**Hand-over after the visit: transforming gorilla drone**

The customer is a toy brand that sells only online, to parents of children aged 8 and up. They want a toy quadcopter in the shape of a gorilla. At one press on its remote it changes into a beast that runs on wheels. Volume is 100,000 sets a year, drone and remote together. It is a mid-priced toy, and cost matters at every step.

Their last flying toy came back too often with broken limbs and lost propellers, so:

- It must survive a fall of 1 m, in use or in its parcel.
- A child will force the limbs by hand. Nothing may break or need resetting.
- Parents must be able to change a propeller, a guard or the drone's battery with a small screwdriver.

Targets:

- Flying shape within 400 x 400 x 130 mm, which is the carton's room for it.
- Drone under 250 g, the limit above which many countries ask for registration.
- Hover for 0.09 hour, a little over five minutes, on one charge.
- Full-throttle lift of at least 1.5 times the weight until the charge ends.
- Change of shape within 1.5 s.
- Charging within two hours from any 5 V USB supply, through USB-C.
- Radio reach of 40 m in the open.
- Remote no wider than 180 mm, for small hands, on household AAA cells.

It flies indoors and in calm, dry weather outdoors, and runs on smooth indoor floors. Toy safety rules apply (EN 71, ASTM F963): fingers kept from the blades' tips, battery covers that need a tool, and a stop on the remote.

The maker is a toy moulder with its own assembly hall. Its moulds are plain two-plate tools, where each side core has to earn its place. Assembly is by hand, with screwdrivers and small presses; it can't weld plastics.

The designer's answer:

**1. What sets the sizes**

Hover sets the battery, and the battery and motors take about a fifth of the 250 g. I plan for 237 g, so each rotor hovers at 0.58 N. The carton gives 400 mm each way. Three more cases shape the structure: a 1 m fall (0.237 x 9.81 x 1 = 2.3 J, perhaps on one limb), a child's hand on a limb, and lifting the toy onto its wheels.

**2. Large, slow rotors**

Ideal hover power falls as the propeller grows. At a blade radius of 76.5 mm it is about 2.1 W a rotor; half the radius would need twice that and halve the flight. So the propellers and their guards cover most of the carton's floor. Guards of 87 mm radius stand 175 mm apart lengthwise, which leaves 1 mm between front and rear rings.

Full throttle needs 12.6 mN m at 6,600 rpm. A coreless motor that gives 0.77 mN m an amp would draw 16 A in direct drive. Through 11 into 59 teeth it stays below the board's limit of 4 A: 4 x 0.77 x 5.36 = 16.5 mN m, about 14 after losses. The motor is 10 x 20 mm. Its steady rating at the rotor is 11 mN m, so full throttle is for bursts.

**3. Limbs that fold about lengthwise hinges**

Hinges across the body would need a shaft at each end of the torso and a link between them. Lengthwise hinges let one 82 mm hexagon shaft on each side serve hip and shoulder. The limbs also keep their places along the body, so the 1 mm between the rings remains through the stroke.

Four servos would be simpler to lay out, but they cost four drives and can fall out of step. One 7 mm motor turns both shafts, which two 15-tooth pinions couple.

- Hips: 15 into 35 teeth turns 135 degrees of shaft into 58.
- Shoulders: a crank of 8.8 mm, on axes 23 mm apart, gives 45 degrees. It stands square to the arm's fork at both ends, so a load on the arm can't turn the shaft there.

**4. Torque for the change of shape**

Rising onto the wheels takes about 0.08 N m at the shaft. The motor's 0.4 mN m through 818 to 1, of which about 30% gets through, gives 0.098. At 120 degrees a second the stroke takes 1.13 s.

The last stage is a single-start worm. Its lead angle is 4.8 degrees (1.57 mm of lead on an 18.8 mm circumference), so it holds the limbs without current while friction exceeds 0.083; greased and shaken by the rotors, that has to be tested.

**5. Giving way to a child**

Such a worm can't be driven backward, so a forced limb would strip teeth. The worm wheel therefore drives through a sprung dog with 45 degree flanks, meant to slip at 0.15 N m. That is 25 N at the pinion's teeth.

At dead centre the crank shields the clutch from the shoulders, so they need their own relief. The arm's fork is a torsion spring, which opens at 70 N mm. In flight, lift holds each limb against a stop in the belly, not against the gears.

**6. Wheels without a drive**

Two more 7 mm motors alone would take 5.3 g of the 13 g I have left, before gears. Instead the hips fold further than the shoulders, the toy leans 4 degrees forward, and the rotors pull it along on free wheels. The price is no brake and no reverse.

**7. A thin body that still holds its bearings**

Torso and limb shells are polypropylene, 0.7 mm thick: it bends in a crash, and fills such walls. Accuracy is kept where it matters:

- The belly holds the lower half of every limb and hexagon shaft bearing. One deck with nine screws shuts them all, with a screw beside each hinge.
- A nylon carrier holds each rotor's motor and two bronze bushes, so a flexing limb doesn't move the gears apart.
- Because two mouldings shrink differently, three slots centre the deck and its other seats are free by 0.4 mm.

**8. Guards**

A ring on six spokes surrounds the blades and takes the knocks. It lies about 5 mm above their tips, so a finger can still reach them from above, or from the side or below between two spokes. A full cage would keep fingers out, but costs mass and lift. I drew the open ring, and report the shortfall below; a cage of two halves, screwed on, must replace it, too close for a finger above, below and at the side. The head's crest, which stands as high as the blades' tips, must come down to clear it, and the cage's mass and lost lift have to be worked out.

**9. Power and wiring**

The 700 mAh, 25C cell bears 17.5 A; the motors are held to 16 A together. Shape motor and electronics bring that to 17, a 3% margin that the larger cell must widen. Hover takes 6.3 A. The cell stays in. Its charger steps the 5 V down, so that 0.45 A from the supply gives the cell about 0.48. Each rotor's leads cross over the hinge in a slack loop and run inside the limb. Plugs that could do electrical harm in each other's sockets differ in series or poles.

**10. Remote**

Two sticks, one large key for take-off and one for the change of shape, and two corner keys that stop the motors. It takes three AAA cells. ABS suits its thicker shells, 1.3 mm at the back and 1.5 in front.

**Making**

- Torso, limb shells, guards, propellers, skids: PP, injection moulded. Side cores only for the head's eyes and ears, and for screws and pins.
- Carriers, arms, hip sectors, clutch dog, wheels, motor pinions, cluster gear: nylon, moulded.
- Rotor gears, worm gear and wheel, spring seat, hip pinions, cranks: acetal, moulded.
- Visor: polycarbonate, moulded. Collars and hip discs: ABS, moulded and painted. Remote shells, keys and stick caps: ABS, moulded.
- Worm: turned brass. Worm shaft and wheel pins: headed from wire. Rotor shafts: cut from wire and cross-drilled. Hexagon shafts: sawn from drawn bar.
- Springs: wound. Two boards: etched and reflowed.
- Bought: motors, cell, bushes, angle sensor, switches, sticks, sockets, lamps, screws.

**Assembly**

1. Press bushes and motor into each carrier, slip in the spindle, and screw the carrier into its limb.
2. Load both hexagon shafts.
3. Put switch, charging socket, cluster gear and worm into the belly. Roll in shafts, hip sectors and arms, with the timing marks meeting at half stroke.
4. Shut the bearings with the deck and its motor.
5. Screw on the limbs and snap in the skids.
6. Fit the board and plugs, then back, head and armour.
7. Fit guards, propellers, battery and door.

For service, one cross screw frees a propeller, and two more screws then free its guard. A captive screw frees the battery door.

**Check against the brief**

- Size: met as drawn, 357 x 349 x 113 mm within 400 x 400 x 130; the cage must keep to the 17 mm of height left.
- Under 250 g: 237 g estimated without the cage, the larger cell and the sprung stops; to be weighed with them. With the remote's roughly 124 g the set comes to about 360 g, over the 310 g first budgeted.
- Hover: missed on paper. 0.7 Ah x 0.8 / 6.3 A = 0.089 h, a hair under the target, and the early landing below shortens it further; to be tested.
- Lift: missed. 4 x 106 g / 237 g = 1.8 at 3.7 V, but an estimated 1.4 as the cell runs down. Level flight has less, as the front pair carries 54%: 2 x 106 / (0.54 x 237) = 1.66, and about 1.3 at the end. So the board must land the toy while 1.5 is left, which isn't in the model yet and costs hover time. A larger cell must cure both; discharge tests with the cage on must set its size and the voltage to land at, and it costs mass and room in the belly.
- Change of shape: 1.13 s reckoned, to be tested.
- Charging: at about 90% efficiency the step-down charger gives a cell at 4.2 V 5 x 0.45 x 0.9 / 4.2 = 0.48 A, where a linear one would give 0.45. That makes 0.7 / 0.48 = 1.5 h plus the final taper; to be tested. The larger cell takes longer: 0.48 x 2 = 0.96 Ah would leave no time for the taper.
- Fingers kept from the blades' tips: missed; the ring is open above, and a finger also fits under it from the side or from below.
- Battery covers that need a tool: met, a captive screw on both the drone's and the remote's. Stop on the remote: drawn as two corner keys, to be tried out.
- Radio reach, running on smooth floors, 1 m fall, forced limbs, the other toy safety rules: to be tested.
- Remote: met, about 161 mm wide of 180 allowed, on AAA cells.
- Parts changed with a screwdriver: met as drawn, with one screw for a propeller, three for a guard and one for the battery. The cage's upper half must come off as easily.
- Cost: not costed; parts, moulds and hand assembly have to be priced before release.

Weak spots: on its wheels the front skids clear the floor by under 2 mm, so rugs and door sills stop it. The centre of mass lies about 7 mm ahead of the rotors' middle, where I wanted 5, so the front rotors work harder. The larger cell's bay has to lie further back to cure that. A limb forced upward in the flying shape meets a solid stop, with no relief. Nothing may break, so the stop needs a spring that holds against lift and yields to a hand, but not so far that the hip's teeth leave their mesh; its load and travel have to be tested. A hind limb forced inward past the ground shape lands on the belly just as hard, and needs a yielding stop too.

Open points, not yet in the model below, which also still lacks the lowered crest and the early landing:

- The cage and the larger cell hold up release; they share the 13 g left with the sprung stops, so the cage is weighed first.
- The sprung stops hold it up too, until forced limbs pass.

design.py (build123d, millimetres) builds the pieces and their assembly, and ends with product, the parts list, where each made piece names the folder of its shop programs. Its other words: bodies: what moves as one, the first standing still; joins: how the copies of a body hold; joints: a tree, each at 0 in the pose drawn; holds_by: the pair that keeps a setting, or hand, or load; loose: taken away before the rest moves; stops: copies that meet at the end of a range; loops: pins that close a linkage; couples: gears, screws, belts and cables; cables: drawn only; order: each copy with the way it comes from, and how far; show: about six seconds of the product at work; along: threaded on before the wire is fixed; beside: lies by the product; yearly: how many are made in a year; spec: the ratings, loads, sizes and flows of such a product; drives: what moves each axis; balances: it walks, flies, swims or balances. Part 1 of 4:

FILE: design.py
"""A toy quadcopter in the shape of a gorilla, which folds its limbs down to run on wheels, and its remote."""

import math
from functools import cache

from build123d import *


# Torso and limbs are drawn in the flying shape: x forward, y left, z up from the plane of the four hinges.
WALL = 0.7  # polypropylene shells
DRAFT, SHUT_OFF = 0.7, 4  # the second for the edges of a notch, where steel shuts on steel
PLAY = 0.15
LEAD_IN = 0.3

# Axes
SHOULDER_X, SHOULDER_Y = 51.5, 29
HIP_X, HIP_Y = -29, 26
FRONT_ROTOR, REAR_ROTOR = (87.5, 90, 0), (-87.5, 91.5, -2)
FOREARM_ANGLE = 35
FRONT_MOTOR_ANGLE, REAR_MOTOR_ANGLE = 205, -35  # from the rotor's axis to its motor
HIP_POSE, HIP_STROKE = 11.5, 58  # on its wheels it leans 4 degrees forward, and the rotors pull it along
BLADE_POSE = (82, 124, 105, 66)  # front left, front right, rear left, rear right
BODY_PITCH, HINGE_HEIGHT = 3.31, 56

# Tapping screws 1.7 and their bosses
SCREW_D, PILOT, PILOT_DEPTH, CLEARANCE = 1.7, 1.35, 5.5, 1.9
BOSS_D, WELL_D, WELL_FLOOR = 3.5, 3.6, 1
SPIGOT_D, SPIGOT_L, SPIGOT_PLAY = 3.1, 0.9, 0.1  # a boss's tip, which locates it in the other shell's well
SCATTER_PLAY = 0.4  # along a slotted seat, and all round a free one: two mouldings don't shrink alike
RIM_TAB = (1.1, 0.6, 1.3)  # high, lead-in, wide: it keeps a cover's rim from slipping inward

# Battery covers: a captive M2 screw in a brass insert
COVER_SCREW_D, COVER_SCREW_L, COVER_NECK, COVER_HOLE, INSERT = 2, 6, (1.4, 3.7), 1.6, (3, 3)

# Rotor drive
FINE_MODULE, PINION_TEETH, GEAR_TEETH, PINION_SHIFT = 0.3, 11, 59, 0.35
GEAR_CENTRES = FINE_MODULE * (PINION_TEETH + GEAR_TEETH) / 2
GEAR_Z, GEAR_WIDTH, GEAR_HUB = 3.4, 1.6, (-2.8, 3.2)
PINION_WIDTH, PINION_GAP = 3.5, 1.3  # the gap is to the motor's face
MOTOR_D, MOTOR_L, MOTOR_NOSE, MOTOR_Z, MOTOR_SHAFT, MOTOR_STUB, MOTOR_LAND = 10, 20, 3.5, 7.5, 1, 6, 2.8
SHAFT_D, SHAFT_Z, SHAFT_L, CROSS_Z, CROSS_D, CROSS_SEAT = 2, 1.5, 56, 47, 1.25, 2.1
BUSH_D, BUSH_L, TUBE_D, TUBE_Z = 4, 3, 5.4, 6.8
SLEEVE_TOP, GUARD_SCREWS, POD_SCREW = 20, [(0, 8.5), (0, -8.5)], (-9.3, 0)

# Tower, guard and propeller
HUB_TOP, HUB_BOTTOM, HUB_R = 40, 31, 14
TOWER_GATE, GATE_RELIEF = (8, 0), (2.6, 0.5)  # the guard is hollowed over the scar of the tower's gate
TOWER_TOP, TOWER_R, TOWER_LEAN = HUB_TOP - WALL - GATE_RELIEF[1], 12.3, 3.5
BULGE_TOP, BULGE_R = 30.5, 6.8
RING_R, RING_WALL, RING_Z, RING_HEIGHT, RING_PIPS = 87, 1.5, 63.2, 3.5, 12
SPOKES, SPOKE_WIDTH, SPOKE_LEAN, SPOKE_GUSSET = 6, 2.1, 0.6, (22, 39.2)
SPOKE_UNDER = [(17, HUB_BOTTOM), (45, 36.5), (72, 41.2), (80.5, 44.5), (83.8, 52), (85.3, RING_Z)]
SPOKE_OVER = [(83.3, 65.5), (81.6, 53), (78.6, 46.3), (71, 43.6), (45, 41), (25, 37.3), (HUB_R - 0.6, 37)]
VENT_R, VENT_D = 8, 4.5
PROP_R, PROP_TOP, PROP_CAP_D, PROP_CAP_Z, PROP_STEM_D = 76.5, 59.5, 8, 57, 4.4
BLADE_ROOT, BLADE_THICK, ROOT_THICK = (4.5, 2.6), 0.75, 1.5  # the neck is thicker than the blade, so that it keeps its pitch at speed
# radius, leading edge, trailing edge, drop of the trailing edge
BLADE = [(14, 4, -16.5, 10.5), (28, 4.3, -14.6, 7.8), (42, 4.6, -12.2, 5.5), (56, 4.8, -9.8, 3.8), (70, 5, -7.3, 2.6), (78, 5, -6, 2.2)]

# Torso: corners of its facets on the left side, (x, y, z)
FLOOR = -19.5
CHEST_RIM = [(18, 24, 0), (34, 33.5, 0), (46, 37.5, 0), (62, 38.5, 0), (77, 37.5, 0), (89, 25, 0), (91, 12, 0)]
CHEST = [*CHEST_RIM, (19, 19.5, FLOOR), (33, 28.5, FLOOR), (46, 32, FLOOR), (72, 33, FLOOR), (81, 24, FLOOR), (83, 11, FLOOR)]
PELVIS_RIM = [(-57, 13, 0), (-49, 23, 0), (-40, 27, 0), (-14, 27, 0)]
WAIST = [*PELVIS_RIM, (32, 24.5, 0), (-53.5, 10, FLOOR), (-46, 17.5, FLOOR), (-39, 20.5, FLOOR), (30, 20.5, FLOOR)]
TAIL_RIM = [(-81, 10, 0), (-52, 16.5, 0)]
TAIL_PAN = [*TAIL_RIM, (-79, 8, -3), (-53, 13, -4)]
TAIL = [*TAIL_RIM, (-79.5, 7.3, 18), (-53, 11.5, 17.5)]
WAIST_SEAM = -3
PELVIS = [*PELVIS_RIM, (6, 26, 0), (-55.5, 12, 18.7), (-43, 19.5, 17.5), (-40, 25.5, 8), (-33, 15, 20.5), (-14, 25.8, 8), (-14, 20, 16.5),
          (-14, 12, 19.5), (5, 24.5, 8), (5, 20, 14), (5, 12, 17.7)]
SPINE = [(-26, 7.5, 12), (-23, 6.7, 21.5), (-3, 11, 20.2), (30, 11, 23), (-3, 12.5, 10), (32, 12.5, 10)]
FLANK = [(-12, 25.7, 0), (42, 26, 0), (-11, 23.6, 7), (-11, 19.3, 12.5), (-11, 9, 16.5), (40, 24, 12), (40, 19.5, 19), (40, 9, 22)]
SHOULDER = [*CHEST_RIM, (28, 14, 19), (35, 30, 12), (46, 35.5, 15), (60, 36.5, 15), (45, 21, 30), (58, 22, 31), (87.5, 20, 4.5)]
COWL = [(18, 11, 0), (40, 23.5, 0), (60, 27, 0), (78, 26, 0), (88.5, 22, 0), (25, 11, 23), (42, 21, 28), (60, 24.3, 28), (45, 15, 46), (53, 18.6, 46),
        (50, 8, 49.5)]
CREST = [(44, 14.5, 30), (56, 15.5, 30), (89.2, 3.8, 30), (46, 12, 46.5), (56, 13, 50.5), (77, 6.3, 54.5), (79, 0, 55.5), (85, 4, 50), (86, 0, 50.5),
         (89, 3, 43)]
HEAD_RIM = 5
HEAD_SIDE = lambda z: 21.5 - (z - HEAD_RIM) / 10
CRANIUM = [(46, HEAD_SIDE(5), 5), (86, HEAD_SIDE(5), 5), (97, 18.2, 5), (50, HEAD_SIDE(46), 46), (75, HEAD_SIDE(50), 50), (77.5, 12, 52.5),
           (52, 12, 48), (85, HEAD_SIDE(34), 34), (94.5, 15.5, 37)]
MUZZLE = [(84, 20.5, 5), (98, 19.3, 5), (113.5, 13.5, 5), (85, 17, 34), (95, 14.8, 34), (107.5, 13, 25), (111, 13, 16)]
JAW = [(91.6, 19.6, HEAD_RIM), (98, 19, HEAD_RIM), (113, 13.3, HEAD_RIM), (92, 17, -5), (100, 9, -5)]
EYE = [(86, 29), (98, 20.5), (97, 7.5), (87, 15.5)]  # (x, z)
EAR_CENTRE, EAR_R, EAR_TAIL, EAR_RIM = (69.5, 37.5), 6, [(61, 42), (70, 31.5)], 1.8
EAR_FLANGE = 0.6  # behind the head's wall
SKULL_GAP, SKULL_FRONT, CHEEK_FRONT = 1.7, 88.7, 100
VISOR_X, VISOR_HALF, VISOR_WALL = 95.8, 11, 1.15
VISOR = [(VISOR_X + 0.2, 33.8), (108, 25.3), (111.5, 16.2), (113.6, HEAD_RIM + 0.3)]  # (x, z)
VISOR_FOOT, VISOR_PANES = HEAD_RIM + 0.05, [(0.8, 1.3), (0.45, 0.6)]  # each pane's rise and border
LAMP_AT = (102.5, 5.5, 20)
HOOD_SKIRT = [(WAIST_SEAM, 15.2), (25, 17.5), (42, 25), (60, 25.5), (82, 2), (84, 0)]  # (x, z)
RIVETS = [(-33, 13, 20.3), (5, 7.5, 22.25), (11.5, 7.5, 22.45), (18, 7.5, 22.6)]
TAIL_STUD = [(-63, 2, 17), (-55, 3.2, 17), (-61.5, 1.2, 19), (-55.5, 2.2, 19)]
TAIL_RIDGE = [(-78.5, 2.5, 17.6), (-78.5, 4.3, 17.6), (-78, 3.4, 18.6), (-54, 5, 17.3), (-54, 6.8, 17.3), (-54, 5.9, 18.2)]
FLANK_PAD = [(-1.5, 11, 16.5), (-1.5, 17.5, 14.1), (19, 18, 16.3), (24, 11, 19.2), (-0.5, 11, 17.8), (-0.5, 16.5, 15.7), (18.5, 17, 17.9), (23, 11, 20.3)]
BARREL = (-42, -16, 4)  # the hip hinge's housing: from, to, radius

# Inside the torso
BAY_X, BAY_HALF, BAY_TOP = (-43, 10), 13.3, -10.75
CELL, CELL_X, CELL_PAD = (42, 25, 8), -21.5, (30, 18, 0.75)  # the pad is squeezed from 1.2
CELL_PLUG, CELL_PLUG_AT, CELL_SLOT_Y = (7.6, 8, 4), (5.3, -2, -16.8), 10.5  # the socket is fed through the slot, and the pair lifts out of its clip
DOOR, DOOR_THICK, DOOR_RIM, DOOR_SCREW = [(-48.8, 13.5), (-47.3, 15), (11, 15), (19.5, 5)], 1, 2.2, (15, 0)
DOOR_HOOKS, DOOR_HOOK, DOOR_SLIDE = [(DOOR[0][0], 7.5), (-17.2, 16.7)], (2.5, 1.8, 3, 1.3), 2.7  # the hook's toe, stem, width and thickness
DOOR_FIN = [(-18, FLOOR - 0.5), (-2, FLOOR - 0.5), (-2.5, -30), (-5, -32), (-7.5, -31.5)]
WELL_Y, HIP_RIB = 17.7, 6.3
HIP_RIBS, SHOULDER_RIBS = (HIP_X - HIP_RIB, HIP_X + HIP_RIB), (43.7, 66.7)
BACK_SCREWS = [(-49.5, 0), (-9, WELL_Y), (-9, -WELL_Y)]
ARMOUR_SCREWS = [(1.2, WELL_Y), (72.3, 29.3)]
CAP_SCREWS, WORM_SCREW = [*((x, WELL_Y) for x in HIP_RIBS), (44.8, 20.4), (68.8, 23.3)], (7.8, -WELL_Y)  # one beside each hinge's bearing
JAW_SCREW, HEAD_SCREW = (78, 0), (92.2, 0)
DECK_SLOTS = [(HIP_RIBS[0], -WELL_Y), CAP_SCREWS[2], (CAP_SCREWS[2][0], -CAP_SCREWS[2][1])]  # aimed at the cluster's pin, they centre the deck on it
DECK_Z, DECK_TOP, BOARD_Z, RIB, CAP, DECK_PILOT = 7, 7.8, 9.5, 1.1, 1.8, 7.6
DECK = [(HIP_RIBS[0], 3.5), (HIP_RIBS[1], 3.5), (HIP_RIBS[1], 14.8), (4.5, 14.8), (13, 20.4), (SHOULDER_RIBS[0], 21.8), (SHOULDER_RIBS[0], 3.5),
        (SHOULDER_RIBS[1], 3.5), (SHOULDER_RIBS[1], 23), (69.5, 23)]
BOARD, BOARD_X, BOARD_HOLES = (62, 30, 0.8), 9.5, [(x, y) for x in (-18.2, 18.2) for y in (12, -12)]
ROTOR_SOCKETS, ROTOR_SOCKET = [(x, y) for x in (25.6, -25.6) for y in (10.3, -10.3)], (7.95, 7.6, 2)
# No lead fits a socket in which it would do harm: the shape motor's is of another series, the sensor's has three poles and the charger's four
FINE_HEADER, MOTOR_HEADER = (1.25, 1.75, 3.2, 4.2), (1.5, 1.5, 3.5, 4.5)  # Molex PicoBlade and JST ZH: pitch, both ends, width, height
SOCKETS, SHAPE_SOCKET, CHARGER_SOCKET = {"lamps": (18, -0.8), "switch": (-18, 5.7)}, (18, -6.3), (18, 5.8)
SENSOR_SOCKET, BATTERY_PADS, AERIAL_PAD = (-18, -5.7), [(-6.7, 11.3), (-1.7, 11.3)], (14.1, 13.3)
BAROMETER_AT, FOAM, AERIAL = (-14.2, 0), (4, 4, 3), (3, 28)
SWITCH_AT, SWITCH_BODY, SWITCH_POST = (24, 14.2), (8.5, 3.7, 3.5), (23, 12)
USB_AT, USB_BODY = (35, 10), (5, 11.6, 8)
CHEST_VENTS, VENT_SLOT = [(x, y) for x in (48.5, 52.3, 59.3, 63.1, 66.9, 70.7) for y in (11, -11)], (2.2, 16)
SENSOR_X, SENSOR = -14, (11, 12.5, 2.2)

# Shape-change drive
MODULE, WHEEL_TEETH, CLUSTER_TEETH, WORM_GEAR_TEETH = 0.5, 30, (50, 10), 60
HIP_MODULE, HIP_PINION_TEETH, SECTOR_TEETH, HIP_PINION_WIDTH, SECTOR_WIDTH = 0.8, 15, 35, 4.6, 4
SHAFT_Y, HEX, HEX_X, HEX_L = HIP_MODULE * HIP_PINION_TEETH / 2, 2, -35.4, 82
HIP_RATIO = HIP_PINION_TEETH / SECTOR_TEETH
SECTOR_FROM, SECTOR_STOP, STOP_WALL = 172, 251.5, 2  # the sector's flank lands on the belly's wall in the flying shape
JOURNAL_D, SEAT_D, HUB_D, HUB_BORE, END_PLAY = 4.2, 4.4, 7, 2.2, 0.25
CRANK_R, CRANK_PIN_D, CRANK_PIN_L, CRANK_X, CRANK_WEB, CRANK_TAIL_X = 8.8, 2.9, 6.3, 45.2, 2.2, 41.7
DEAD_CENTRE = math.degrees(math.acos(CRANK_R / (SHOULDER_Y - SHAFT_Y)))  # at both ends of the stroke the crank stands square to the fork
LEVER_ANGLE = 270 - DEAD_CENTRE
SHAFT_POSE = HIP_POSE / HIP_RATIO
# The fork is a spring, so that a forced forelimb gives way: it opens at 70 N mm (use asks 45), and passes 130 at most
SAVER_X, SAVER_WIRE, SAVER_R, SAVER_TURNS, SAVER_PITCH, SAVER_BEND, SAVER_LEG, SAVER_PRELOAD = 50.8, 1, 5, 4, 1.1, 2, 16, 55
SAVER_PEG, SAVER_PEG_R, SAVER_ARBOR = 3.1, 9.3, 7.8
WHEEL_X, WHEEL_WIDTH, WHEEL_HUB, WHEEL_WEB, WHEEL_GUIDE = 33, 4, 2, 1.2, 7
CLUTCH_X, CLUTCH_D, DOG, SLEEVE_D = 37.2, 9, (1.4, 3.4, 1), 3.8  # greased flanks at 45 degrees: with 23 N of spring it slips at 0.15 N m
SPRING_D, SPRING_WIRE, SPRING_L, SPRING_FREE, SPRING_COILS, SEAT_GUIDE = 7.6, 0.8, 9, 17.5, 5, 2.5
SPRING_GUIDE, SPRING_X = SPRING_D - 2 * SPRING_WIRE - 0.2, CLUTCH_X - WHEEL_HUB - WHEEL_WEB - SPRING_L
WORM_PITCH_D, WORM_Z, WORM_L, WORM_TIP, WORM_GROOVE, WORM_BORE, WORM_SHAFT_L, WORM_COLLAR = 6, -5, 9, 7, 0.4, 1.95, 25, (2.8, 1.2)
WORM_AT = Vector(WHEEL_X, -SHAFT_Y - (MODULE * WHEEL_TEETH + WORM_PITCH_D) / 2)
CLUSTER_ANGLE, SHAPE_MOTOR_ANGLE = 155, 205
CLUSTER_AT = WORM_AT + Vector(FINE_MODULE * (CLUSTER_TEETH[1] + WORM_GEAR_TEETH) / 2, 0).rotate(Axis.Z, CLUSTER_ANGLE)
SHAPE_MOTOR_AT = CLUSTER_AT + Vector(FINE_MODULE * (PINION_TEETH + CLUSTER_TEETH[0]) / 2, 0).rotate(Axis.Z, SHAPE_MOTOR_ANGLE)
SHAPE_MOTOR_D, SHAPE_MOTOR_L, SHAPE_MOTOR_NOSE, SHAPE_MOTOR_STUB, SHAPE_MOTOR_Z = 7, 16, 2.5, 5, -12.2
DECK_WINDOWS = [(-20, -16.5, -9, 9), (-11.5, -2, -9, 9), (0.7, 9.9, -7, 13.3), (12.5, 20.5, -7, 16), (WHEEL_X - 3.4, WHEEL_X + 2.8, -11, -1),
                (31, 41, 2, 17.5)]
CLUSTER_Z, CLUSTER_L, WORM_GEAR_Z, WORM_GEAR_HUB, PIN_Z = -16.3, 5.5, -13.3, (-1.5, 7.8), -18.2
WORM_BUSH_D, WORM_BUSHES = 3, (WORM_GEAR_Z + WORM_GEAR_HUB[0] - 0.2 - BUSH_L, WORM_Z + WORM_L + 0.2)
WORM_RIBS = [(27.8, -27.5), (41.5, -25), (SHOULDER_RIBS[0], -7)]  # where the ribs under the worm end

# Forelimb. The forearm lies along its own x, with the rotor's axis at the origin and +y outward.
ARM_BLOCK, ARM_REACH, ARM_SCREWS, ARM_ROOT_D = (20, 12), (10, 33), (34, 41), 9.5
ARM_X, ARM_WEB, ARM_STOP = 55.8, 3.6, (16.5, 12, -8.5)  # the stop's reach, heel and height: in the flying shape it lands on a rib
COLLAR_D, COLLAR_FROM, COLLAR_TO, COLLAR_WALL = 27, 10, 16, 1.1
ARMPIT_Y, ARMPIT_WALL = 23.5, 1.2
# x, inner side, outer side, height of the crown
FOREARM = [(-52, -17, 5, 11), (-35, -22, 15.5, 14.5), (-18, -23.5, 21, 16.5), (0, -23.3, 23, 16.7), (17, -22.3, 22.8, 14.5), (35, -19.6, 20.4, 8.5)]
ELBOW, FOREARM_RIM, FIST_RIM, FRAME_FLOOR = -50, -2, -9, -8.5
CUFF = [(29, 21.9, -10), (37, 21.2, -10), (30.5, 20.4, 6), (36, 19.8, 5), (31, 14, 11), (35.5, 14, 10)]
FIST = [(31, 19.5, -10), (45, 18.5, -10), (32, 18, 6), (38, 17.6, 6.5), (43.6, 17.6, 1)]
FINGERS, FINGER_PITCH = 4, 9.4
FINGER = [(34, 4.5, -10), (45, 4.5, -10), (45.9, 3.7, -10), (34.2, 4.2, 5), (38.3, 4.2, 6.3), (38.6, 3.5, 7.1), (43.6, 4.2, 0.8), (44.5, 3.5, 1.4)]
THUMB = [(20, -19, -10), (29, -29, -10), (38, -29.5, -10), (41.5, -23, -10), (41, -8, -10), (20, -8, -10), (22, -19, 9), (30, -26.5, 6),
         (36.5, -27.5, 0), (39.5, -22, 0), (33, -18, 9), (22, -9, 9), (32, -9, 9)]
TOWER_RING, TOWER_LUG = (14.6, 18.3), (14.9, 2.4, 29)  # radius and height; reach, half width and height
WRIST_PLATE = [(15, -22, -2.5), (15, -23.6, -2.5), (15.3, -21.8, 8.8), (15.3, -20.6, 9.2), (27, -20.3, -2.5), (27, -22.4, -2.5), (27, -20.7, 5.5), (27, -19.5, 6)]
FOREARM_WINDOWS = [[(15.2, -6.5), (27.5, -7), (27.5, 7), (15.2, 6.5)], [(15, -12.5), (27.5, -11.5), (27.5, -9.5), (19, -9.5)],
                   [(15, 12.5), (19, 9.5), (27.5, 9.5), (27.5, 11.5)],
                   [(-29, -16.5), (-9, -18), (-11.5, -14.8), (-29, -13.7)], [(-44, -14.5), (-33, -16.3), (-32, -13), (-44, -10.5)],
                   [(-27, 12), (-24, 10.3), (-12, 14), (-9.5, 17.3)],
                   [(-38, -7.5), (-21, -9.5), (-21, 4.5), (-38, 1)], [(-46.5, -6.5), (-42, -7), (-42, 2.5), (-46.5, 0)]]
FOREARM_SCREWS = [(4, 17.3), (4, -17.3), (-31, 7)]
FOREARM_FRAME_WINDOWS = [[(-35, -16.5), (-3, -18), (-3, 17), (-17, 15.5), (-25, 10), (-27, 1.5), (-35, -1.5)],
                         [(2, -6), (14.5, -6), (15, 17.5), (10, 17.5), (8, 12), (2, 11)], [(18, -16), (25.5, -15.5), (25.5, -3.5), (18, -4.5)]]

# Hind limb
LEG_RIM, TOE_RIM = -6, -15
DISC_AT, DISC_D, DISC_TILT, DISC_SLOT, DISC_PEG = (-29, 47.5, 17), 21, 18, 18, (3.4, 5.5)
DISC_GATE, DISC_RELIEF = 1.2, (1.4, 0.5)  # the seat is notched under the scar of the peg's gate
THIGH_TOP = lambda x: DISC_AT[2] - 1.2 - (x - DISC_AT[0]) * math.tan(math.radians(DISC_TILT))
THIGH_RIM = [(-53, 32.5), (-18, 32.5), (-6, 43), (-4.5, 88), (-15, 97), (-30, 95), (-46, 68), (-55.5, 50), (-55.5, 37)]
THIGH_FACE = [(-43, 34), (-20, 34), (-11, 44), (-10, 85), (-17, 92), (-28, 88), (-43, 62)]
THIGH = [*((x, y, LEG_RIM) for x, y in THIGH_RIM), *((x, y, THIGH_TOP(x)) for x, y in THIGH_FACE), (-52, 35, 19), (-53.5, 49, 19), (-6.7, 44, 3), (-5.3, 87.5, 4)]
KNEE_RIDGE = [(-41, 66, 12), (-37, 63, 12), (-8.5, 86, 2), (-12, 90, 2), (-38.5, 66.5, THIGH_TOP(-38.5) + 1.2), (-37.5, 65.5, THIGH_TOP(-37.5) + 1.2),
              (-11.5, 86, THIGH_TOP(-11.5) + 1.2), (-12.3, 87, THIGH_TOP(-12.3) + 1.2)]
SHIN_RIM = [(-24, 73), (-22, 95), (-46, 98), (-84, 92), (-84, 77), (-46, 70)]
SHIN = [*((x, y, LEG_RIM) for x, y in SHIN_RIM), (-26, 75, 3), (-25, 93, 3), (-44, 95, 8), (-44, 73, 8), (-81, 89, 24), (-81, 80, 24)]
FOOT_RIM = [(-101, 92), (-74, 92), (-77, 127), (-98, 127)]
FOOT = [*((x, y, TOE_RIM - 1) for x, y in FOOT_RIM), (-99, 94, 6), (-76, 94, 6), (-98, 112, 0), (-77, 112, 0), (-97, 125.5, -8), (-78, 125.5, -8)]
ANKLE_Y, TOE_Y, TOE_NOTCH = 112, 120, [(-95.5, 129), (-95.5, 124), (-91.5, 121.5), (-83.5, 121.5), (-79.5, 124), (-79.5, 129)]
LEG_WINDOWS = [[(-12.5, 48), (-12, 61), (-24, 64), (-16, 55.5)], [(-12, 66), (-11.7, 81), (-22, 72.5), (-24, 68.5)],
               [(-19.5, 35.8), (-13.5, 42), (-15, 44), (-21, 37.8)],
               [(-50.5, 36.5), (-44, 36), (-47, 43), (-51, 42)], [(-50.5, 50), (-48, 49.5), (-42.5, 61), (-44.5, 61)],
               [(-39, 61), (-33, 63.5), (-35, 65), (-39.5, 63)], [(-30, 79), (-22, 85), (-22.5, 89), (-28, 85.5)],
               [(-68, 81), (-56, 78.5), (-56, 89.5), (-68, 88)], [(-95.5, 107.5), (-87.5, 108.5), (-79.5, 107.5), (-79.5, 111), (-95.5, 111)],
               [(-95, 114), (-80, 114), (-80, 118.5), (-84, 117), (-91, 117), (-95, 118.5)]]
FRAMED_WINDOWS, WINDOW_FRAME, THIGH_RIVETS = (0, 1), (1.3, 0.7), [(-32.5, 76)]  # the frame's width and height
LEG_SCREWS = [(-16, 88.5), (-49, 84), (-95, 102)]
TONGUE, TONGUE_TOP, TONGUE_SEATS = (8, 7), 0.5, [(-41.5, 38), (-22.9, 38), (HIP_X, 56)]
THIGH_RIB_END, THIGH_RIB_Z = (-35.5, 78), 6
LEG_FRAME_WINDOWS = [[(-18, 39), (-10, 45), (-9, 82), (-25, 83), (-42, 64), (-42, 60.5), (-24.5, 60.5), (-24.5, 43)],
                     [(-51, 42.5), (-33.5, 42.5), (-33.5, 53), (-47, 54), (-51, 48)], [(-72, 79.5), (-54, 76), (-54, 92), (-72, 89)],
                     [(-44, 75), (-28, 88), (-28, 92), (-44, 93)]]

# Skid and wheel. The skid's outline is (outward, up), from its inner peg.
FRONT_SKID, REAR_SKID = (104, 86), (-87.5, 89)
SKID_PEGS, SKID_PEG, SKID_BARB, SKID_HOOK = (0, 17), (4.2, 3.2, 4.5), (0.45, 1.7), 1.2  # pegs and hooks
SKID_OUT = [(-2.8, 0), (-1.8, -17), (4, -31), (17, -37.5), (28, -29.5), (35.5, -12.8)]
SKID_IN = [(30.5, -15), (25, -27), (17, -32.5), (8, -28), (3.2, -16), (2.6, 0)]
SKID_WEB = 1
WHEEL_AT, WHEEL_TILT, WHEEL_RIM, FRONT_WHEEL_D, REAR_WHEEL_D = (38, -9.5), 50, 3.6, 18, 14
PIN_D, PIN_L, PIN_HEAD, PIN_DEPTH = 1.5, 9, (3, 0.7), 5.5

# Remote: x to the right, y away from the player, z up from the parting of its shells. Outlines give the right side.
REMOTE_AT, REMOTE_ANGLE, REMOTE_TILT = (92.5, -273), 43, 49
CASE_WALL, FACE_Z, BACK_Z, FOOT_HIGH = 1.3, 13, -12.7, 2.9
CORNER_R = 0.6  # inside corners of its shells and keys
RUN_OUT = 0.02  # a rounding dips this far into the floor that it ends on
STICK_X, POD_R, POD_BEVEL, DISH_R, DISH_TOP, STICK_HOLE_R = 45, 30, 5.5, 23, 15, 12.5
CASE = [(9, 31.5), (29, 26), (62, 0), (60, -25.4), (37.7, -35.8), (20.5, -40.5), (6, -43.4)]
CASE_FACE = [(7.5, 27.5), (28, 22.3), (58, 0), (56, -21.5), (36.5, -31.3), (20, -37.7), (5.5, -40.3)]
BROW, BROW_Z, BROW_RIDGE = [(7, 26), (26, 21.5), (10, 1.5)], 11, [(10, 1.5), (12.6, 0.6), (28.6, 20.4), (26, 21.5)]
MOUTH = [(0, -26.8), (26.8, -24), (31, -33.4), (34, -45)]
GRIP_OUT, GRIP_END = [(62, -12), (70, -20), (77, -31), (80.2, -47), (80.2, -61), (77.8, -77.8)], [(70.6, -81.6), (61.3, -83.2)]
GRIP_IN, GRIP_HIGH = [(59.1, -80.6), (54.1, -64), (47, -49), (36.2, -36.5), (31, -30)], 6
GRIP_WINDOW = [(58.4, -31.8), (71.5, -41.2), (74.3, -47), (74.5, -64), (65.5, -72.2), (63, -71), (57.3, -54), (47.5, -35.8)]
STRUTS, STRUT_WIDTH = [[(65, -32), (54, -50)], [(54, -53), (77, -53)], [(74, -54.5), (62, -73)]], 5.5
BIG_KEY = [(2.1, -8.3), (13.6, -8.3), (20.8, -18.3), (18.5, -22.3), (5, -24), (2.1, -21.2)]
LOW_KEY = [(3, -30.8), (24.8, -28), (26, -29.8), (22.6, -35), (7.6, -38), (3, -33.2)]
BIG_KEY_AT, LOW_KEY_AT, KEY_SKIRT, KEY_TOP = (10, -16), (14, -33), 10, 14.5
TRIM_KEY, TRIM_R = (4, 7), 21.8
TRIM_ANGLES = [(-1, 256), (-1, 284), (1, 256), (1, 284), (1, 166), (1, 194)]
CORNER_ANGLE, CORNER_Z = 49, 5.2
CORNER_KEY = [(12.6, 5, 26), (12.4, 4.95, 28.3), (8.2, 4.6, 33.8), (0, 4.6, 35)]  # across, high, from the stick
CORNER_LUG = 1.4  # behind the back's rim
PILOT_LAMP_AT, SOUND_HOLE_AT, GRIP_DIMPLE = (0, 9.7), (7.6, 12.5), (64, -30)

# Inside the remote
CARD, CARD_TOP, CARD_THICK = [(8, 24), (54, 22.3), (66, 11), (66, -12), (56, -25.3), (22, -37.5)], 3, 1.2
CARD_SCREWS, GRIP_SCREW, CARD_POSTS = [(35.5, 19), (31.5, -24.5)], (68, -77), [(45, 0), (58, -10), (9, -26)]
TACT_H, TACT_BUTTON, TACT_GRIP, STEM_D, KEY_WALL, KEY_FLANGE = 7, 3.5, 2.6, 5.6, 1.15, 0.6
SIDE_TACT_R, SIDE_TACT_Z = 19, 3.7
STICK_UNIT, STICK_PIVOT, STICK_LEVER, STICK_TILT, CAP_R, CAP_TOP = (13, 13, 9.5), 6.2, (4, 11), 17, 12.8, (8.5, 14.5)
AAA_L, AAA_D, AAA_PITCH, AAA_AT = 44.3, 10.3, 11.9, (0, 1, BACK_Z + 5.3)
CONTACT_X, CONTACT_THICK, CONTACT_TAG, TAG_SLOT, CELL_FIN = 25.2, 1, (0.3, 2.4), (0.8, 2.9), 1.5
LID_THICK, LID_SCREW, LID_HOOK, LID_SLIDE = 1.2, (0, -23.5), 2.1, 1.3
STICK_LEGS, STICK_LEG_HOLE, REMOTE_AERIAL = [(x, y) for x in (5, -5) for y in (6.3, -6.3)], 1.3, (-7, 20.5)

MIN = (Align.CENTER, Align.CENTER, Align.MIN)


# ---- Shapes that many pieces use

def both(points):
    """The points and their mirror images across the middle."""
    return [*points, *((p[0], -p[1], *p[2:]) for p in points[::-1] if p[1])]


def hand(points, side):
    return [(side * x, y) for x, y in points]


def facets(corners, wall=0, open_to=0):
    """The faceted body over these corners; with a wall, the room inside it, which is open below (-1) or above (1)."""
    with BuildPart() as body:
        ConvexPolyhedron(corners)
    if not wall:
        return body.solid()
    box = body.part.bounding_box()
    room = Solid.make_box(*(box.size + Vector(2, 2, 2)), Plane(box.min - Vector(1, 1, 1)))
    for face in body.faces():
        if face.normal_at().Z * open_to < 0.999:
            room = room.split(Plane(face).offset(-wall), Keep.BOTTOM)
    return room


def inset(points, by):
    """A polygon with its sides moved inward, all alike or each by its own amount."""
    points = [Vector(*p) for p in points]
    turn = math.copysign(1, sum(a.cross(b).Z for a, b in zip(points, points[1:] + points[:1])))
    by = by if isinstance(by, list) else [by] * len(points)
    normals = [Vector(0, 0, turn).cross(b - a).normalized() for a, b in zip(points, points[1:] + points[:1])]
    moved = []
    for k, p in enumerate(points):
        m, n, c = normals[k - 1], normals[k], normals[k - 1].dot(normals[k])
        moved.append(p + (m * (by[k - 1] - c * by[k]) + n * (by[k] - c * by[k - 1])) / (1 - c * c) if c < 0.9999 else p + n * by[k])
    return [(p.X, p.Y) for p in moved]


def prism(points, start, end, draft=0, plane=Plane.XY):
    """A polygon drawn from one level of a plane to another, narrowing by the draft."""
    wire = lambda corners, z: Wire.make_polygon([plane.from_local_coords((*p, z)) for p in corners])
    if not draft:
        return Solid.extrude(Face(wire(points, start)), plane.z_dir * (end - start))
    return Solid.make_loft([wire(points, start), wire(inset(points, abs(end - start) * math.tan(math.radians(draft))), end)], ruled=True)


def oblong(x0, x1, y0, y1):
    return [(x0, y0), (x1, y0), (x1, y1), (x0, y1)]


def around(at, x, y):
    return oblong(at[0] - x / 2, at[0] + x / 2, at[1] - y / 2, at[1] + y / 2)


def post(at, tip, root, d, draft=DRAFT):
    """A round boss or core pin, d across at its tip and wider toward its root."""
    plane = Plane((*tuple(at)[:2], tip), z_dir=(0, 0, root - tip))
    if not draft:
        return Solid.make_cylinder(d / 2, abs(root - tip), plane)
    return Solid.make_cone(d / 2, d / 2 + abs(root - tip) * math.tan(math.radians(draft)), abs(root - tip), plane)


def rod(start, end, d):
    return Solid.make_cylinder(d / 2, (Vector(end) - Vector(start)).length, Plane(start, z_dir=Vector(end) - Vector(start)))


def well(at, top, bottom):
    """The outside of a sunk screw seat."""
    return post(at, top, bottom, WELL_D + 2 * WALL)


def well_hole(at, top, bottom):
    return post(at, top - WELL_FLOOR, bottom - 1, WELL_D) + post(at, top + 1, top - 2, CLEARANCE, 0)


def lead_in(at, mouth, way, d):
    """The chamfer of a hole that goes up (1) or down (-1) from its mouth."""
    return post(at, mouth + way * LEAD_IN, mouth - way * 0.01, d, 45)


def spigot(at, shoulder):
    return post(at, shoulder - SPIGOT_L, shoulder + 0.2, SPIGOT_D, 0)


def spigot_seat(at, top, bottom, free=False, toward=None):
    """The seat for a spigot and the hole for its screw: close, free all round, or slotted toward the spot that locates the piece."""
    d = SPIGOT_D + (SCATTER_PLAY if free else SPIGOT_PLAY)
    hole = post(at, top, bottom, SCREW_D + SCATTER_PLAY if free or toward else CLEARANCE, 0)
    if not toward:
        return hole + post(at, top - SPIGOT_L, top + 1, d, 0) + lead_in(at, top, -1, d)
    along = Plane((*at, top - LEAD_IN), x_dir=Vector(toward) - Vector(at), z_dir=(0, 0, 1))
    with BuildPart() as slot:
        with BuildSketch(along) as section:
            SlotOverall(SPIGOT_D + SCATTER_PLAY, d)
        extrude(section.sketch, LEAD_IN - SPIGOT_L)
        extrude(section.sketch, LEAD_IN + 0.01, taper=-45)
        extrude(section.sketch, LEAD_IN + 1)
    return hole + slot.part


def locating_hole(at, top, bottom, **fit):
    """A sunk screw seat that takes a spigot."""
    floor = top - SPIGOT_L - WELL_FLOOR
    return post(at, floor, bottom - 1, WELL_D) + spigot_seat(at, top, floor - 1, **fit)


def web(start, end, tip, root, thick=WALL, draft=DRAFT):
    """An upright rib between two spots, which thickens toward its root."""
    a, b = Vector(*tuple(start)[:2]), Vector(*tuple(end)[:2])
    half = (b - a).normalized().rotate(Axis.Z, 90) * thick / 2
    return prism([tuple(p)[:2] for p in (a + half, b + half, b - half, a - half)], tip, root, -draft)


def rim_tabs(sides, rim, wall=WALL, thick=WALL, deep=9):
    """A tab inside the middle of each side, which runs with the inside on its right: the ribs below the rim, and the tips above it."""
    high, lean, wide = RIM_TAB
    ribs, tips = [], []
    for a, b in ((Vector(*a[:2]), Vector(*b[:2])) for a, b in sides):
        plane = Plane((a + b) / 2, x_dir=(b - a).rotate(Axis.Z, -90), z_dir=(0, 0, 1)).location
        face = wall + PLAY
        ribs.append(plane * web((0, 0), (face + wide, 0), rim, rim - deep, thick))
        tips.append(plane * facets([(x, s * thick / 2, z) for s in (1, -1)
                                    for x, z in ((face, rim), (face + lean, rim + high), (face + wide, rim + high), (face + wide, rim))]))
    return ribs, tips


def insert_boss(at, face, cover, slide):
    """The boss for a cover's insert, and its holes. The insert sits on a shoulder; in the slot below it, the undone screw slides with the cover."""
    mouth, end = face - cover + COVER_NECK[1], Vector(at) + Vector(slide)
    with BuildPart() as holes:
        with BuildSketch(Plane.XY.offset(mouth)):
            SlotCenterPoint((Vector(at) + end) / 2, end, COVER_SCREW_D + 2 * PLAY)
        extrude(amount=face - mouth - 0.1)
        add(post(at, mouth, mouth + INSERT[1] + 1, INSERT[0], 0))
    return [post(at, mouth + INSERT[1], face, 2 * INSERT[0]), post(end, mouth + 1, face, 4.5)], holes.part


def pilot(at, mouth, way=1, depth=PILOT_DEPTH):
    return post(at, mouth + way * depth, mouth - way, PILOT - 0.05, 0.55)


def motor_seat(at, d, lip, mouth, land=MOTOR_LAND, ribs=11):
    """A parallel land above the lip and three crush ribs grip the can; between the ribs the bore opens."""
    with BuildPart() as bore:
        add(post((0, 0), lip + land, mouth, d + 0.16, 0.55))
        add(post((0, 0), lip, lip + land, d - 0.05, 0))
        with PolarLocations(d / 2 + 0.46, 3, 60):
            add(post((0, 0), lip, lip + ribs, 1, 0), mode=Mode.SUBTRACT)
    return [Pos(at) * bore.part]


def waisted(d, start, end):
    """A hole along z that two core pins form, d across where they meet."""
    return [post((0, 0), (start + end) / 2, z, d, 0.55) for z in (start, end)]


def involute(module, teeth, shift=0.0, phase=0.0, first=0, count=None):
    """A spur gear's outline, 20 degrees, with a tooth at the phase angle; with a count, a sector that begins at tooth first."""
    pitch, alpha = module * teeth / 2, math.radians(20)
    base, tip, root = pitch * math.cos(alpha), pitch + module * (0.95 + shift), pitch - module * (1.25 - shift)
    roll = lambda r: math.tan(a := math.acos(min(base / r, 1))) - a
    half = lambda r: math.degrees((math.pi / 2 + 2 * shift * math.tan(alpha) - 0.1) / teeth + roll(pitch) - roll(r))
    spot = lambda r, angle: Vector(r, 0).rotate(Axis.Z, angle)
    edges, radii = [], (root, (root + tip) / 2, tip)
    for k in range(first, first + (count or teeth)):
        angle = phase + k * 360 / teeth
        up, down = [spot(r, angle - half(r)) for r in radii], [spot(r, angle + half(r)) for r in radii[::-1]]
        if edges:
            edges.append(Edge.make_line(last, up[0]))
        else:
            start = up[0]
        edges += [Edge.make_three_point_arc(*up), Edge.make_line(up[2], down[0]), Edge.make_three_point_arc(*down)]
        last = down[2]
    return Face(Wire(edges + ([Edge.make_line(last, (0, 0)), Edge.make_line((0, 0), start)] if count else [Edge.make_line(last, start)])))


def meshing(toward, phase, teeth, other):
    """The angle of a tooth on the other gear, which lies in that direction from a gear with a tooth at phase."""
    return toward + 180 + 180 / other - (phase - toward) * teeth / other


def hexagon(across=HEX):
    return [tuple(Vector(across / math.sqrt(3), 0).rotate(Axis.Z, 60 * k))[:2] for k in range(6)]


def hexagon_bore(mouth, end):
    """A press fit on the hexagon shaft, with its lead-in."""
    way = math.copysign(1, end - mouth)
    return prism(hexagon(HEX - 0.06), mouth - way, end) + post((0, 0), mouth + way * 2 * LEAD_IN, mouth - way * 0.01, HEX - 0.1, 30)


def lever_angle(shaft):
    """How far the shoulders are down when the shafts have turned so far from the flying shape."""
    crank = math.radians(shaft - DEAD_CENTRE)
    return 90 - DEAD_CENTRE + math.degrees(math.atan2(CRANK_R * math.sin(crank), SHOULDER_Y - SHAFT_Y - CRANK_R * math.cos(crank)))


def mirrored(part, plane=Plane.XZ):
    with BuildPart() as other:
        add(part.mirror(plane))
    return other.part


# ---- Torso

DECK_SCREWS = [*both(CAP_SCREWS), WORM_SCREW]
DECK_FITS = {at: {"toward": CLUSTER_AT} if at in DECK_SLOTS else {"free": True} for at in DECK_SCREWS}
BELLY_WELLS = [*BACK_SCREWS, *both(ARMOUR_SCREWS), *DECK_SCREWS, JAW_SCREW]
BELLY_TABS = [TAIL_RIM, PELVIS_RIM[:2], PELVIS_RIM[1:3], [PELVIS_RIM[3], (-4, 26.5)], [(6, 25.9), (14, 25.5)], CHEST_RIM[:2]]


def hip_barrels(way):
    """The housings of the hip hinges, below (-1) or above (1) the parting."""
    x0, x1, r = BARREL
    section = [(0, -3, 0), (1, r, 0), (2, r - 1, r - 1.3), (2, -2, r + 1)]  # in from the ends, out from the hinge, height
    return [facets([(x, s * (HIP_Y + y), way * z) for back, y, z in section for x in (x0 + back, x1 - back)]) for s in (1, -1)]


def hip_gaps(way, half):
    """The way out for the hips and their leads."""
    return [prism(oblong(HIP_X - half, HIP_X + half, s * (HIP_Y - 5), s * (HIP_Y + 6)), -way, way * 6.5, DRAFT) for s in (1, -1)]


def bearing_seats(beyond):
    """For the journals of hips, shafts and shoulders; those of the hips end so far beyond their ribs."""
    return [rod((x0, s * y, 0), (x1, s * y, 0), SEAT_D) for s in (1, -1)
            for x0, x1, y in ((HIP_RIBS[0] - beyond, HIP_RIBS[1] + beyond, HIP_Y), (HIP_RIBS[0] - 2, SHOULDER_RIBS[0] + 2, SHAFT_Y),
                              (SHOULDER_RIBS[0] - 2, SHOULDER_RIBS[1] + 2, SHOULDER_Y))]


def rib_across(x, outline, way):
    """A rib across the body with this (y, z) outline, RIB thick at the parting and thicker upward (1) or downward (-1)."""
    return facets([(x + s * (RIB / 2 + way * z * math.tan(math.radians(DRAFT))), y, z) for y, z in outline for s in (1, -1)])


@cache
def make_belly():
    """The chassis: chest, waist and tail pan, with the battery bay and the lower halves of all bearings."""
    bay, reach, gap = oblong(*BAY_X, -BAY_HALF, BAY_HALF), COLLAR_D / 2 + 0.8, TONGUE[0] / 2 + END_PLAY
    armpit = [(SHOULDER_X - 9.3, ARMPIT_Y), (SHOULDER_X + reach, ARMPIT_Y), (SHOULDER_X + reach, 45), (SHOULDER_X - reach, 45),
              (SHOULDER_X - reach, SHOULDER_Y)]
    armpits = lambda outline: [facets([(x, s * y, z) for z, by in ((1, 0), (FLOOR - 1, -0.26)) for x, y in inset(outline, by)]) for s in (1, -1)]
    ribs, tabs = rim_tabs([*BELLY_TABS, *([(p[0], -p[1]) for p in side[::-1]] for side in BELLY_TABS)], 0)
    boss, insert_holes = insert_boss(DOOR_SCREW, FLOOR, DOOR_THICK, (DOOR_SLIDE, 0))
    lean = math.tan(math.radians(270 - SECTOR_STOP))
    stop = [(HIP_Y + 1 - STOP_WALL + lean * z, z) for z in (1, FLOOR)] + [(HIP_Y + 3, FLOOR), (HIP_Y + 3, 1)]
    rear, front, sill = SAVER_X - 3, ARM_X + ARM_WEB / 2 + 0.4, ARM_STOP[2] - 0.02
    flare = (1 - sill) * math.tan(math.radians(SHUT_OFF))
    slot = [(rear, sill), (front, sill), (front + flare, 1), (rear - flare, 1)]
    with BuildPart() as room:
        add([facets(both(corners), WALL, 1) for corners in (WAIST, CHEST, TAIL_PAN)])
        add(armpits(inset(armpit, [-ARMPIT_WALL, -1.6, -WALL, -WALL, -WALL])) + ribs, mode=Mode.SUBTRACT)
        add(prism(inset(bay, -WALL), BAY_TOP + WALL, FLOOR, -1), mode=Mode.SUBTRACT)
        # pads for the hips' bearings and stops, ribs under the shafts, and the rib that the shoulders stop on
        add([prism(oblong(HIP_X + t * gap, HIP_X + t * 8.8, s * (HIP_Y - 3.2), s * (HIP_Y + 3)), 0, FLOOR, -DRAFT) for s in (1, -1) for t in (1, -1)],
            mode=Mode.SUBTRACT)
        add([prism(hand(stop, s), HIP_X - 5, HIP_X + 5, plane=Plane.YZ) for s in (1, -1)], mode=Mode.SUBTRACT)
        add([web((x, HIP_Y - 2.5), (x, 2.5 - HIP_Y), 0, FLOOR, RIB) for x in HIP_RIBS], mode=Mode.SUBTRACT)
        add(rib_across(SHOULDER_RIBS[0], both_sides([(9.5, 0), (19, -12), (19, FLOOR)]), -1), mode=Mode.SUBTRACT)
        add(web((ARM_X, ARMPIT_Y), (ARM_X, -ARMPIT_Y), ARM_STOP[2] - 0.02, FLOOR, 1.4), mode=Mode.SUBTRACT)
        add([well(at, 0, FLOOR) for at in BELLY_WELLS] + boss, mode=Mode.SUBTRACT)
        add([post(WORM_AT, WORM_BUSHES[0] + BUSH_L - 0.1, FLOOR, WORM_BUSH_D + 1.6), post(CLUSTER_AT, CLUSTER_Z - 0.2, FLOOR, 3.4),
             *(web(WORM_AT, end, WORM_BUSHES[0] + BUSH_L - 0.1, FLOOR, RIB) for end in WORM_RIBS)], mode=Mode.SUBTRACT)
        add(prism(around(SWITCH_AT, SWITCH_BODY[0] + 2 * WALL, SWITCH_BODY[1] + 2 * WALL), FLOOR + 3.7, FLOOR, -1), mode=Mode.SUBTRACT)
    with BuildPart() as belly:
        add([facets(both(corners)) for corners in (WAIST, CHEST, TAIL_PAN)] + hip_barrels(-1))
        add(room.part, mode=Mode.SUBTRACT)
        add(tabs)
        # armpits, into which the collars swing, each with a slot for the lever and its spring
        add(armpits(armpit), mode=Mode.SUBTRACT)
        add([prism(slot, s * (ARMPIT_Y - 2), s * (ARMPIT_Y + 2), plane=Plane.XZ) for s in (1, -1)], mode=Mode.SUBTRACT)
        # lower halves of the bearings
        nose = [(SHOULDER_Y + 4, 0), (SHOULDER_Y + 3.5, -4), (ARMPIT_Y - 0.45, -12), (ARMPIT_Y - 0.45, 0)]
        add([rib_across(SHOULDER_RIBS[0], hand(nose, s), 0.8) for s in (1, -1)])
        add([prism(around((SENSOR_X, SHAFT_Y + y), SENSOR[2] + 2.4, WALL), -3.5, BAY_TOP + 0.4, -DRAFT) for y in (-3, 3)])
        add(prism(around((SENSOR_X, SHAFT_Y), SENSOR[2] + 0.05, 9), DECK_Z - SENSOR[1], 0), mode=Mode.SUBTRACT)
        add(bearing_seats(1.5) + hip_gaps(-1, gap + 0.1), mode=Mode.SUBTRACT)
        # battery bay, with stops for the cell, the clip and the slot for its socket, and the door's fixings
        (wide, long, high), (x, y, z) = CELL_PLUG, CELL_PLUG_AT
        add(prism(bay, BAY_TOP, FLOOR - 1, -1), mode=Mode.SUBTRACT)
        add([prism(around((CELL_X + CELL[0] / 2 + 0.7, s * (BAY_HALF - 1.1)), 1, 3), BAY_TOP + 0.2, FLOOR + 0.5, DRAFT) for s in (1, -1)])
        add(web((x - wide / 2 - 1.1, y + long / 2), (BAY_X[1] + 0.3, y + long / 2), z + 0.5 - high / 2, BAY_TOP + 0.2, 1))
        add([prism(around((x, y + long / 2), wide - 0.04, 3), z + high / 2, FLOOR),
             prism(around((x, CELL_SLOT_Y), wide + 0.4, high + 0.4), BAY_TOP - 1, BAY_TOP + 2)], mode=Mode.SUBTRACT)
        add([prism(oblong(x - 0.05, x + DOOR_HOOK[1] + DOOR_SLIDE + PLAY, y - DOOR_HOOK[2] / 2 - PLAY, y + DOOR_HOOK[2] / 2 + PLAY), FLOOR - 1, FLOOR + 1)
             for x, y in both(DOOR_HOOKS)], mode=Mode.SUBTRACT)
        add([insert_holes, *(locating_hole(at, 0, FLOOR, **DECK_FITS.get(at, {})) for at in BELLY_WELLS)], mode=Mode.SUBTRACT)
        add([post(WORM_AT, WORM_BUSHES[0], -10, WORM_BUSH_D - 0.08, 0.55), post(WORM_AT, PIN_Z - 0.2, -10, 2.3, 0)], mode=Mode.SUBTRACT)
        add(post(CLUSTER_AT, PIN_Z, -10, 1.45, 0), mode=Mode.SUBTRACT)
        add([prism(around(SWITCH_AT, SWITCH_BODY[0] - 0.04, SWITCH_BODY[1] - 0.04), FLOOR + WALL, -10),
             prism(around(SWITCH_AT, 5, 2.5), FLOOR - 1, -10), prism(around(USB_AT, USB_BODY[0] + 0.1, USB_BODY[1] + 0.1), FLOOR - 1, -10)],
            mode=Mode.SUBTRACT)
        with BuildSketch(Plane.XY.offset(FLOOR)):
            with Locations(*CHEST_VENTS):
                SlotOverall(VENT_SLOT[1], VENT_SLOT[0], rotation=90)
        extrude(amount=1, mode=Mode.SUBTRACT)
    return belly.part


def both_sides(outline):
    return [*outline, *((-y, z) for y, z in outline)]


def board_spot(at):
    return (BOARD_X + at[0], at[1])

def bearing_cap(x, plan, tip):
    """A beam across the deck. plan: its (y, thickness) from the middle outward; tip: its (y, z) outline at the end."""
    outline = both([*((x + thick / 2, y) for y, thick in plan), *((x - thick / 2, y) for y, thick in plan[::-1])])
    beam = prism(outline, DECK_TOP, 0, DRAFT) + prism(outline, DECK_TOP, BOARD_Z, DRAFT)
    return beam & prism([*tip, *hand(tip, -1)[::-1]], x - 5, x + 5, plane=Plane.YZ)


@cache
def make_deck():
    """Shuts the bearings of hips, shafts and shoulders, takes the worm's thrust, and carries the shape motor and the board."""
    top, bosses = DECK_TOP, [board_spot(at) for at in BOARD_HOLES]
    barrel, shoulder = HIP_Y + BARREL[2], SHOULDER_Y + 4
    hip_tip = [(barrel, -0.1), (barrel - 1, BARREL[2] - 1.3), (HIP_Y, 4.1), (HIP_Y - 1.5, top), (HIP_Y - 4, BOARD_Z + 0.1)]
    shoulder_tip = [(shoulder - 0.2, -0.1), (shoulder - 0.5, 4), (SHOULDER_Y - 1.5, top), (SHOULDER_Y - 4, BOARD_Z + 0.1)]
    with BuildPart() as deck:
        add(prism(both(DECK), DECK_Z, top))
        add([prism(oblong(*window), DECK_Z - 1, top + 1) for window in DECK_WINDOWS], mode=Mode.SUBTRACT)
        # upper halves of the bearings; those of the hips are cored out to two cheeks
        add([bearing_cap(x, [(9, CAP), (WELL_Y - 2, 4.3), (barrel + 1, 4.3)], hip_tip) for x in HIP_RIBS])
        add([bearing_cap(x, [(shoulder + 1, thick)], shoulder_tip) for x, thick in zip(SHOULDER_RIBS, (1.5, CAP))])
        add([*bearing_seats(3), *(web((x, s * (WELL_Y + 2.2)), (x, s * barrel), 3.6, BOARD_Z + 1, 1.5) for x in HIP_RIBS for s in (1, -1))], mode=Mode.SUBTRACT)
        add([post(at, 0, top, BOSS_D) for at in DECK_SCREWS] + [spigot(at, 0) for at in DECK_SCREWS])
        add([post(at, z, top, BOSS_D) for at in bosses for z in (4.8, BOARD_Z)])
        # worm, cluster and motor hang in a frame of ribs between two screws
        add([post(WORM_AT, WORM_BUSHES[1] + 0.1, top, WORM_BUSH_D + 1.6), post(CLUSTER_AT, CLUSTER_Z + CLUSTER_L + 0.3, top, 3)])
        add(post(SHAPE_MOTOR_AT, SHAPE_MOTOR_Z - WALL, top, SHAPE_MOTOR_D + 1.6))
        skirt = [(SHAPE_MOTOR_AT.X, SHAPE_MOTOR_AT.Y - 4.3), (SHOULDER_RIBS[0], -21.6)]
        add([web(a, b, 0.3, top, RIB) for a, b in (skirt, (WORM_SCREW, SHAPE_MOTOR_AT), (SHAPE_MOTOR_AT, CLUSTER_AT))])
        add([web(WORM_AT, end, WORM_BUSHES[1] + 0.1, top, 1.4) for end in (CLUSTER_AT, (WORM_AT.X, -21), (SHOULDER_RIBS[0], WORM_AT.Y))])
        add(post(SWITCH_POST, FLOOR + WALL + SWITCH_BODY[2] + 0.3, top, 2.6, 0.55))  # backs the slide switch
        add([pilot(at, -SPIGOT_L, depth=DECK_PILOT) for at in DECK_SCREWS] + [pilot(at, BOARD_Z, -1) for at in bosses], mode=Mode.SUBTRACT)
        add([post(WORM_AT, WORM_BUSHES[1] + BUSH_L, 0, WORM_BUSH_D - 0.08, 0.55), post(WORM_AT, 5, top + 1, 2.3, 0)], mode=Mode.SUBTRACT)
        add([post(CLUSTER_AT, -5.5, -12, 1.55, 0.55), lead_in(CLUSTER_AT, CLUSTER_Z + CLUSTER_L + 0.3, 1, 1.6)], mode=Mode.SUBTRACT)
        add([*motor_seat(SHAPE_MOTOR_AT, SHAPE_MOTOR_D, SHAPE_MOTOR_Z, top + 1, 2, 7), post(SHAPE_MOTOR_AT, FLOOR, 0, 4.8, 0)], mode=Mode.SUBTRACT)
    return deck.part


SEAM = Plane((WAIST_SEAM, 0, 0), z_dir=(1, 0, 0.02))


@cache
def armour_body(wall=0):
    flank = facets(both(FLANK), wall, -1).split(SEAM.offset(-2 * bool(wall)), Keep.TOP)
    return flank + facets(both(SHOULDER), wall, -1)


@cache
def back_body(wall=0):
    """Tail, pelvis, spine, hood, crest and the skull that carries the head; with a wall, the room in them."""
    pelvis = facets(both(PELVIS), wall, -1).split(SEAM.offset(-wall), Keep.BOTTOM)
    skull = [facets(both(corners), SKULL_GAP + wall, -1).split(Plane.XY.offset(HEAD_RIM + 0.2 - bool(wall)), Keep.TOP)
             for corners in (CRANIUM, MUZZLE)]
    return pelvis.fuse(*(facets(both(corners), wall, -1) for corners in (TAIL, SPINE, COWL, CREST)), *skull).clean()


@cache
def make_back():
    """Its hood and crest show between the armour and through the head."""
    with BuildPart() as room:
        add([back_body(WALL), facets(both(FLANK), WALL, -1).split(SEAM.offset(0.5), Keep.BOTTOM)])
        add([post(at, -2, 24, BOSS_D) for at in BACK_SCREWS], mode=Mode.SUBTRACT)
    with BuildPart() as back:
        add([back_body(), facets(both(TAIL_STUD)), facets(TAIL_RIDGE), facets(TAIL_RIDGE).mirror(Plane.XZ), *hip_barrels(1)])
        add([post(at, at[2] + 0.6, at[2] - 0.5, 2, 25) for at in both(RIVETS)])
        add(room.part, mode=Mode.SUBTRACT)
        # spine and hood end a little under the armour
        add(prism([*HOOD_SKIRT, (84, -2), (WAIST_SEAM + 0.35, -2)], -30, 30, plane=Plane.XZ), mode=Mode.SUBTRACT)
        add(prism(oblong(80, 95, -20.7, 20.7), -1, HEAD_RIM + 0.3, 3), mode=Mode.SUBTRACT)
        # the face is open for the visor and the head's boss; the cheeks stay behind the eyes
        add(prism(both([(SKULL_FRONT, 5), (SKULL_FRONT + 1, 12.5), (CHEEK_FRONT, 12.5), (CHEEK_FRONT, 25), (120, 25)]), -1, 43.5, DRAFT),
            mode=Mode.SUBTRACT)
        add([spigot(at, 0) for at in BACK_SCREWS])
        add(hip_gaps(1, HIP_RIB + 2.4) + [pilot(at, -SPIGOT_L) for at in BACK_SCREWS], mode=Mode.SUBTRACT)
    return back.part


@cache
def make_armour_left():
    with BuildPart() as room:
        add(armour_body(WALL))
        add([post(at, -2, 24, BOSS_D) for at in ARMOUR_SCREWS], mode=Mode.SUBTRACT)
    with BuildPart() as armour:
        add([armour_body(), facets(FLANK_PAD)])
        add([room.part, *(facets(both(corners), -0.03, -1) for corners in (SPINE, COWL))], mode=Mode.SUBTRACT)
        add(prism([(-10, -50), (100, -50), (100, 21.3), (60, 24.5), (50, 19), (30, 9), (-10, 9)], -1, 40), mode=Mode.SUBTRACT)
        # the upper arm's way out
        add(prism(around((SHOULDER_X, 40), ARM_BLOCK[0] + 3, 14), -1, 8.5, 10), mode=Mode.SUBTRACT)
        add([spigot(at, 0) for at in ARMOUR_SCREWS])
        add([pilot(at, -SPIGOT_L) for at in ARMOUR_SCREWS], mode=Mode.SUBTRACT)
    return armour.part


def make_armour_right():
    return mirrored(make_armour_left())


def ear_outline(grow=0):
    (x, z), r = EAR_CENTRE, EAR_R + grow
    top, low = [(p[0] - grow * k, p[1] + grow * j) for p, k, j in zip(EAR_TAIL, (2, 0.3), (1, -1))]
    return Face(Wire([Edge.make_line(top, (x, z + r)), Edge.make_three_point_arc((x, z + r), (x + r, z), low), Edge.make_line(low, top)]))


def side_prism(face, side, start=12, end=45):
    """An (x, z) outline drawn across one side of the head."""
    return Solid.extrude(Pos(0, side * start, 0) * (Plane.XZ * face), (0, side * (end - start), 0))


@cache
def head_room():
    return facets(both(CRANIUM), WALL, -1) + facets(both(MUZZLE), WALL, -1)


def head_cores(side):
    """What the eye and the ear take out of one side."""
    return [side_prism(face, side) - head_room() for face in (Face(Wire.make_polygon(EYE)), ear_outline(0.1))]


@cache
def head_blank():
    boss = VISOR_FOOT + VISOR_WALL + 0.02
    with BuildPart() as room:
        add(head_room())
        add(post(HEAD_SCREW, 0, 50, BOSS_D - 0.2, 0.55), mode=Mode.SUBTRACT)
    with BuildPart() as head:
        add([facets(both(CRANIUM)), facets(both(MUZZLE))])
        add([room.part, prism(around(HEAD_SCREW, 6, 6), 0, boss)], mode=Mode.SUBTRACT)
        # it sits on the hood, and is open round the crest and the visor
        add(prism([(30, 60), (52.5, 47.2), (87.8, HEAD_RIM - 0.2), (87.8, 0), (30, 0)], -30, 30, plane=Plane.XZ), mode=Mode.SUBTRACT)
        add([facets(both(COWL)), facets(both(CREST))], mode=Mode.SUBTRACT)
        add(prism(oblong(VISOR_X, 120, -VISOR_HALF, VISOR_HALF), 0, 40), mode=Mode.SUBTRACT)
        add(pilot(HEAD_SCREW, boss, depth=6.5), mode=Mode.SUBTRACT)
    return head.part


@cache
def make_head():
    with BuildPart() as head:
        add(head_blank())
        add(head_cores(1) + head_cores(-1), mode=Mode.SUBTRACT)
    return head.part
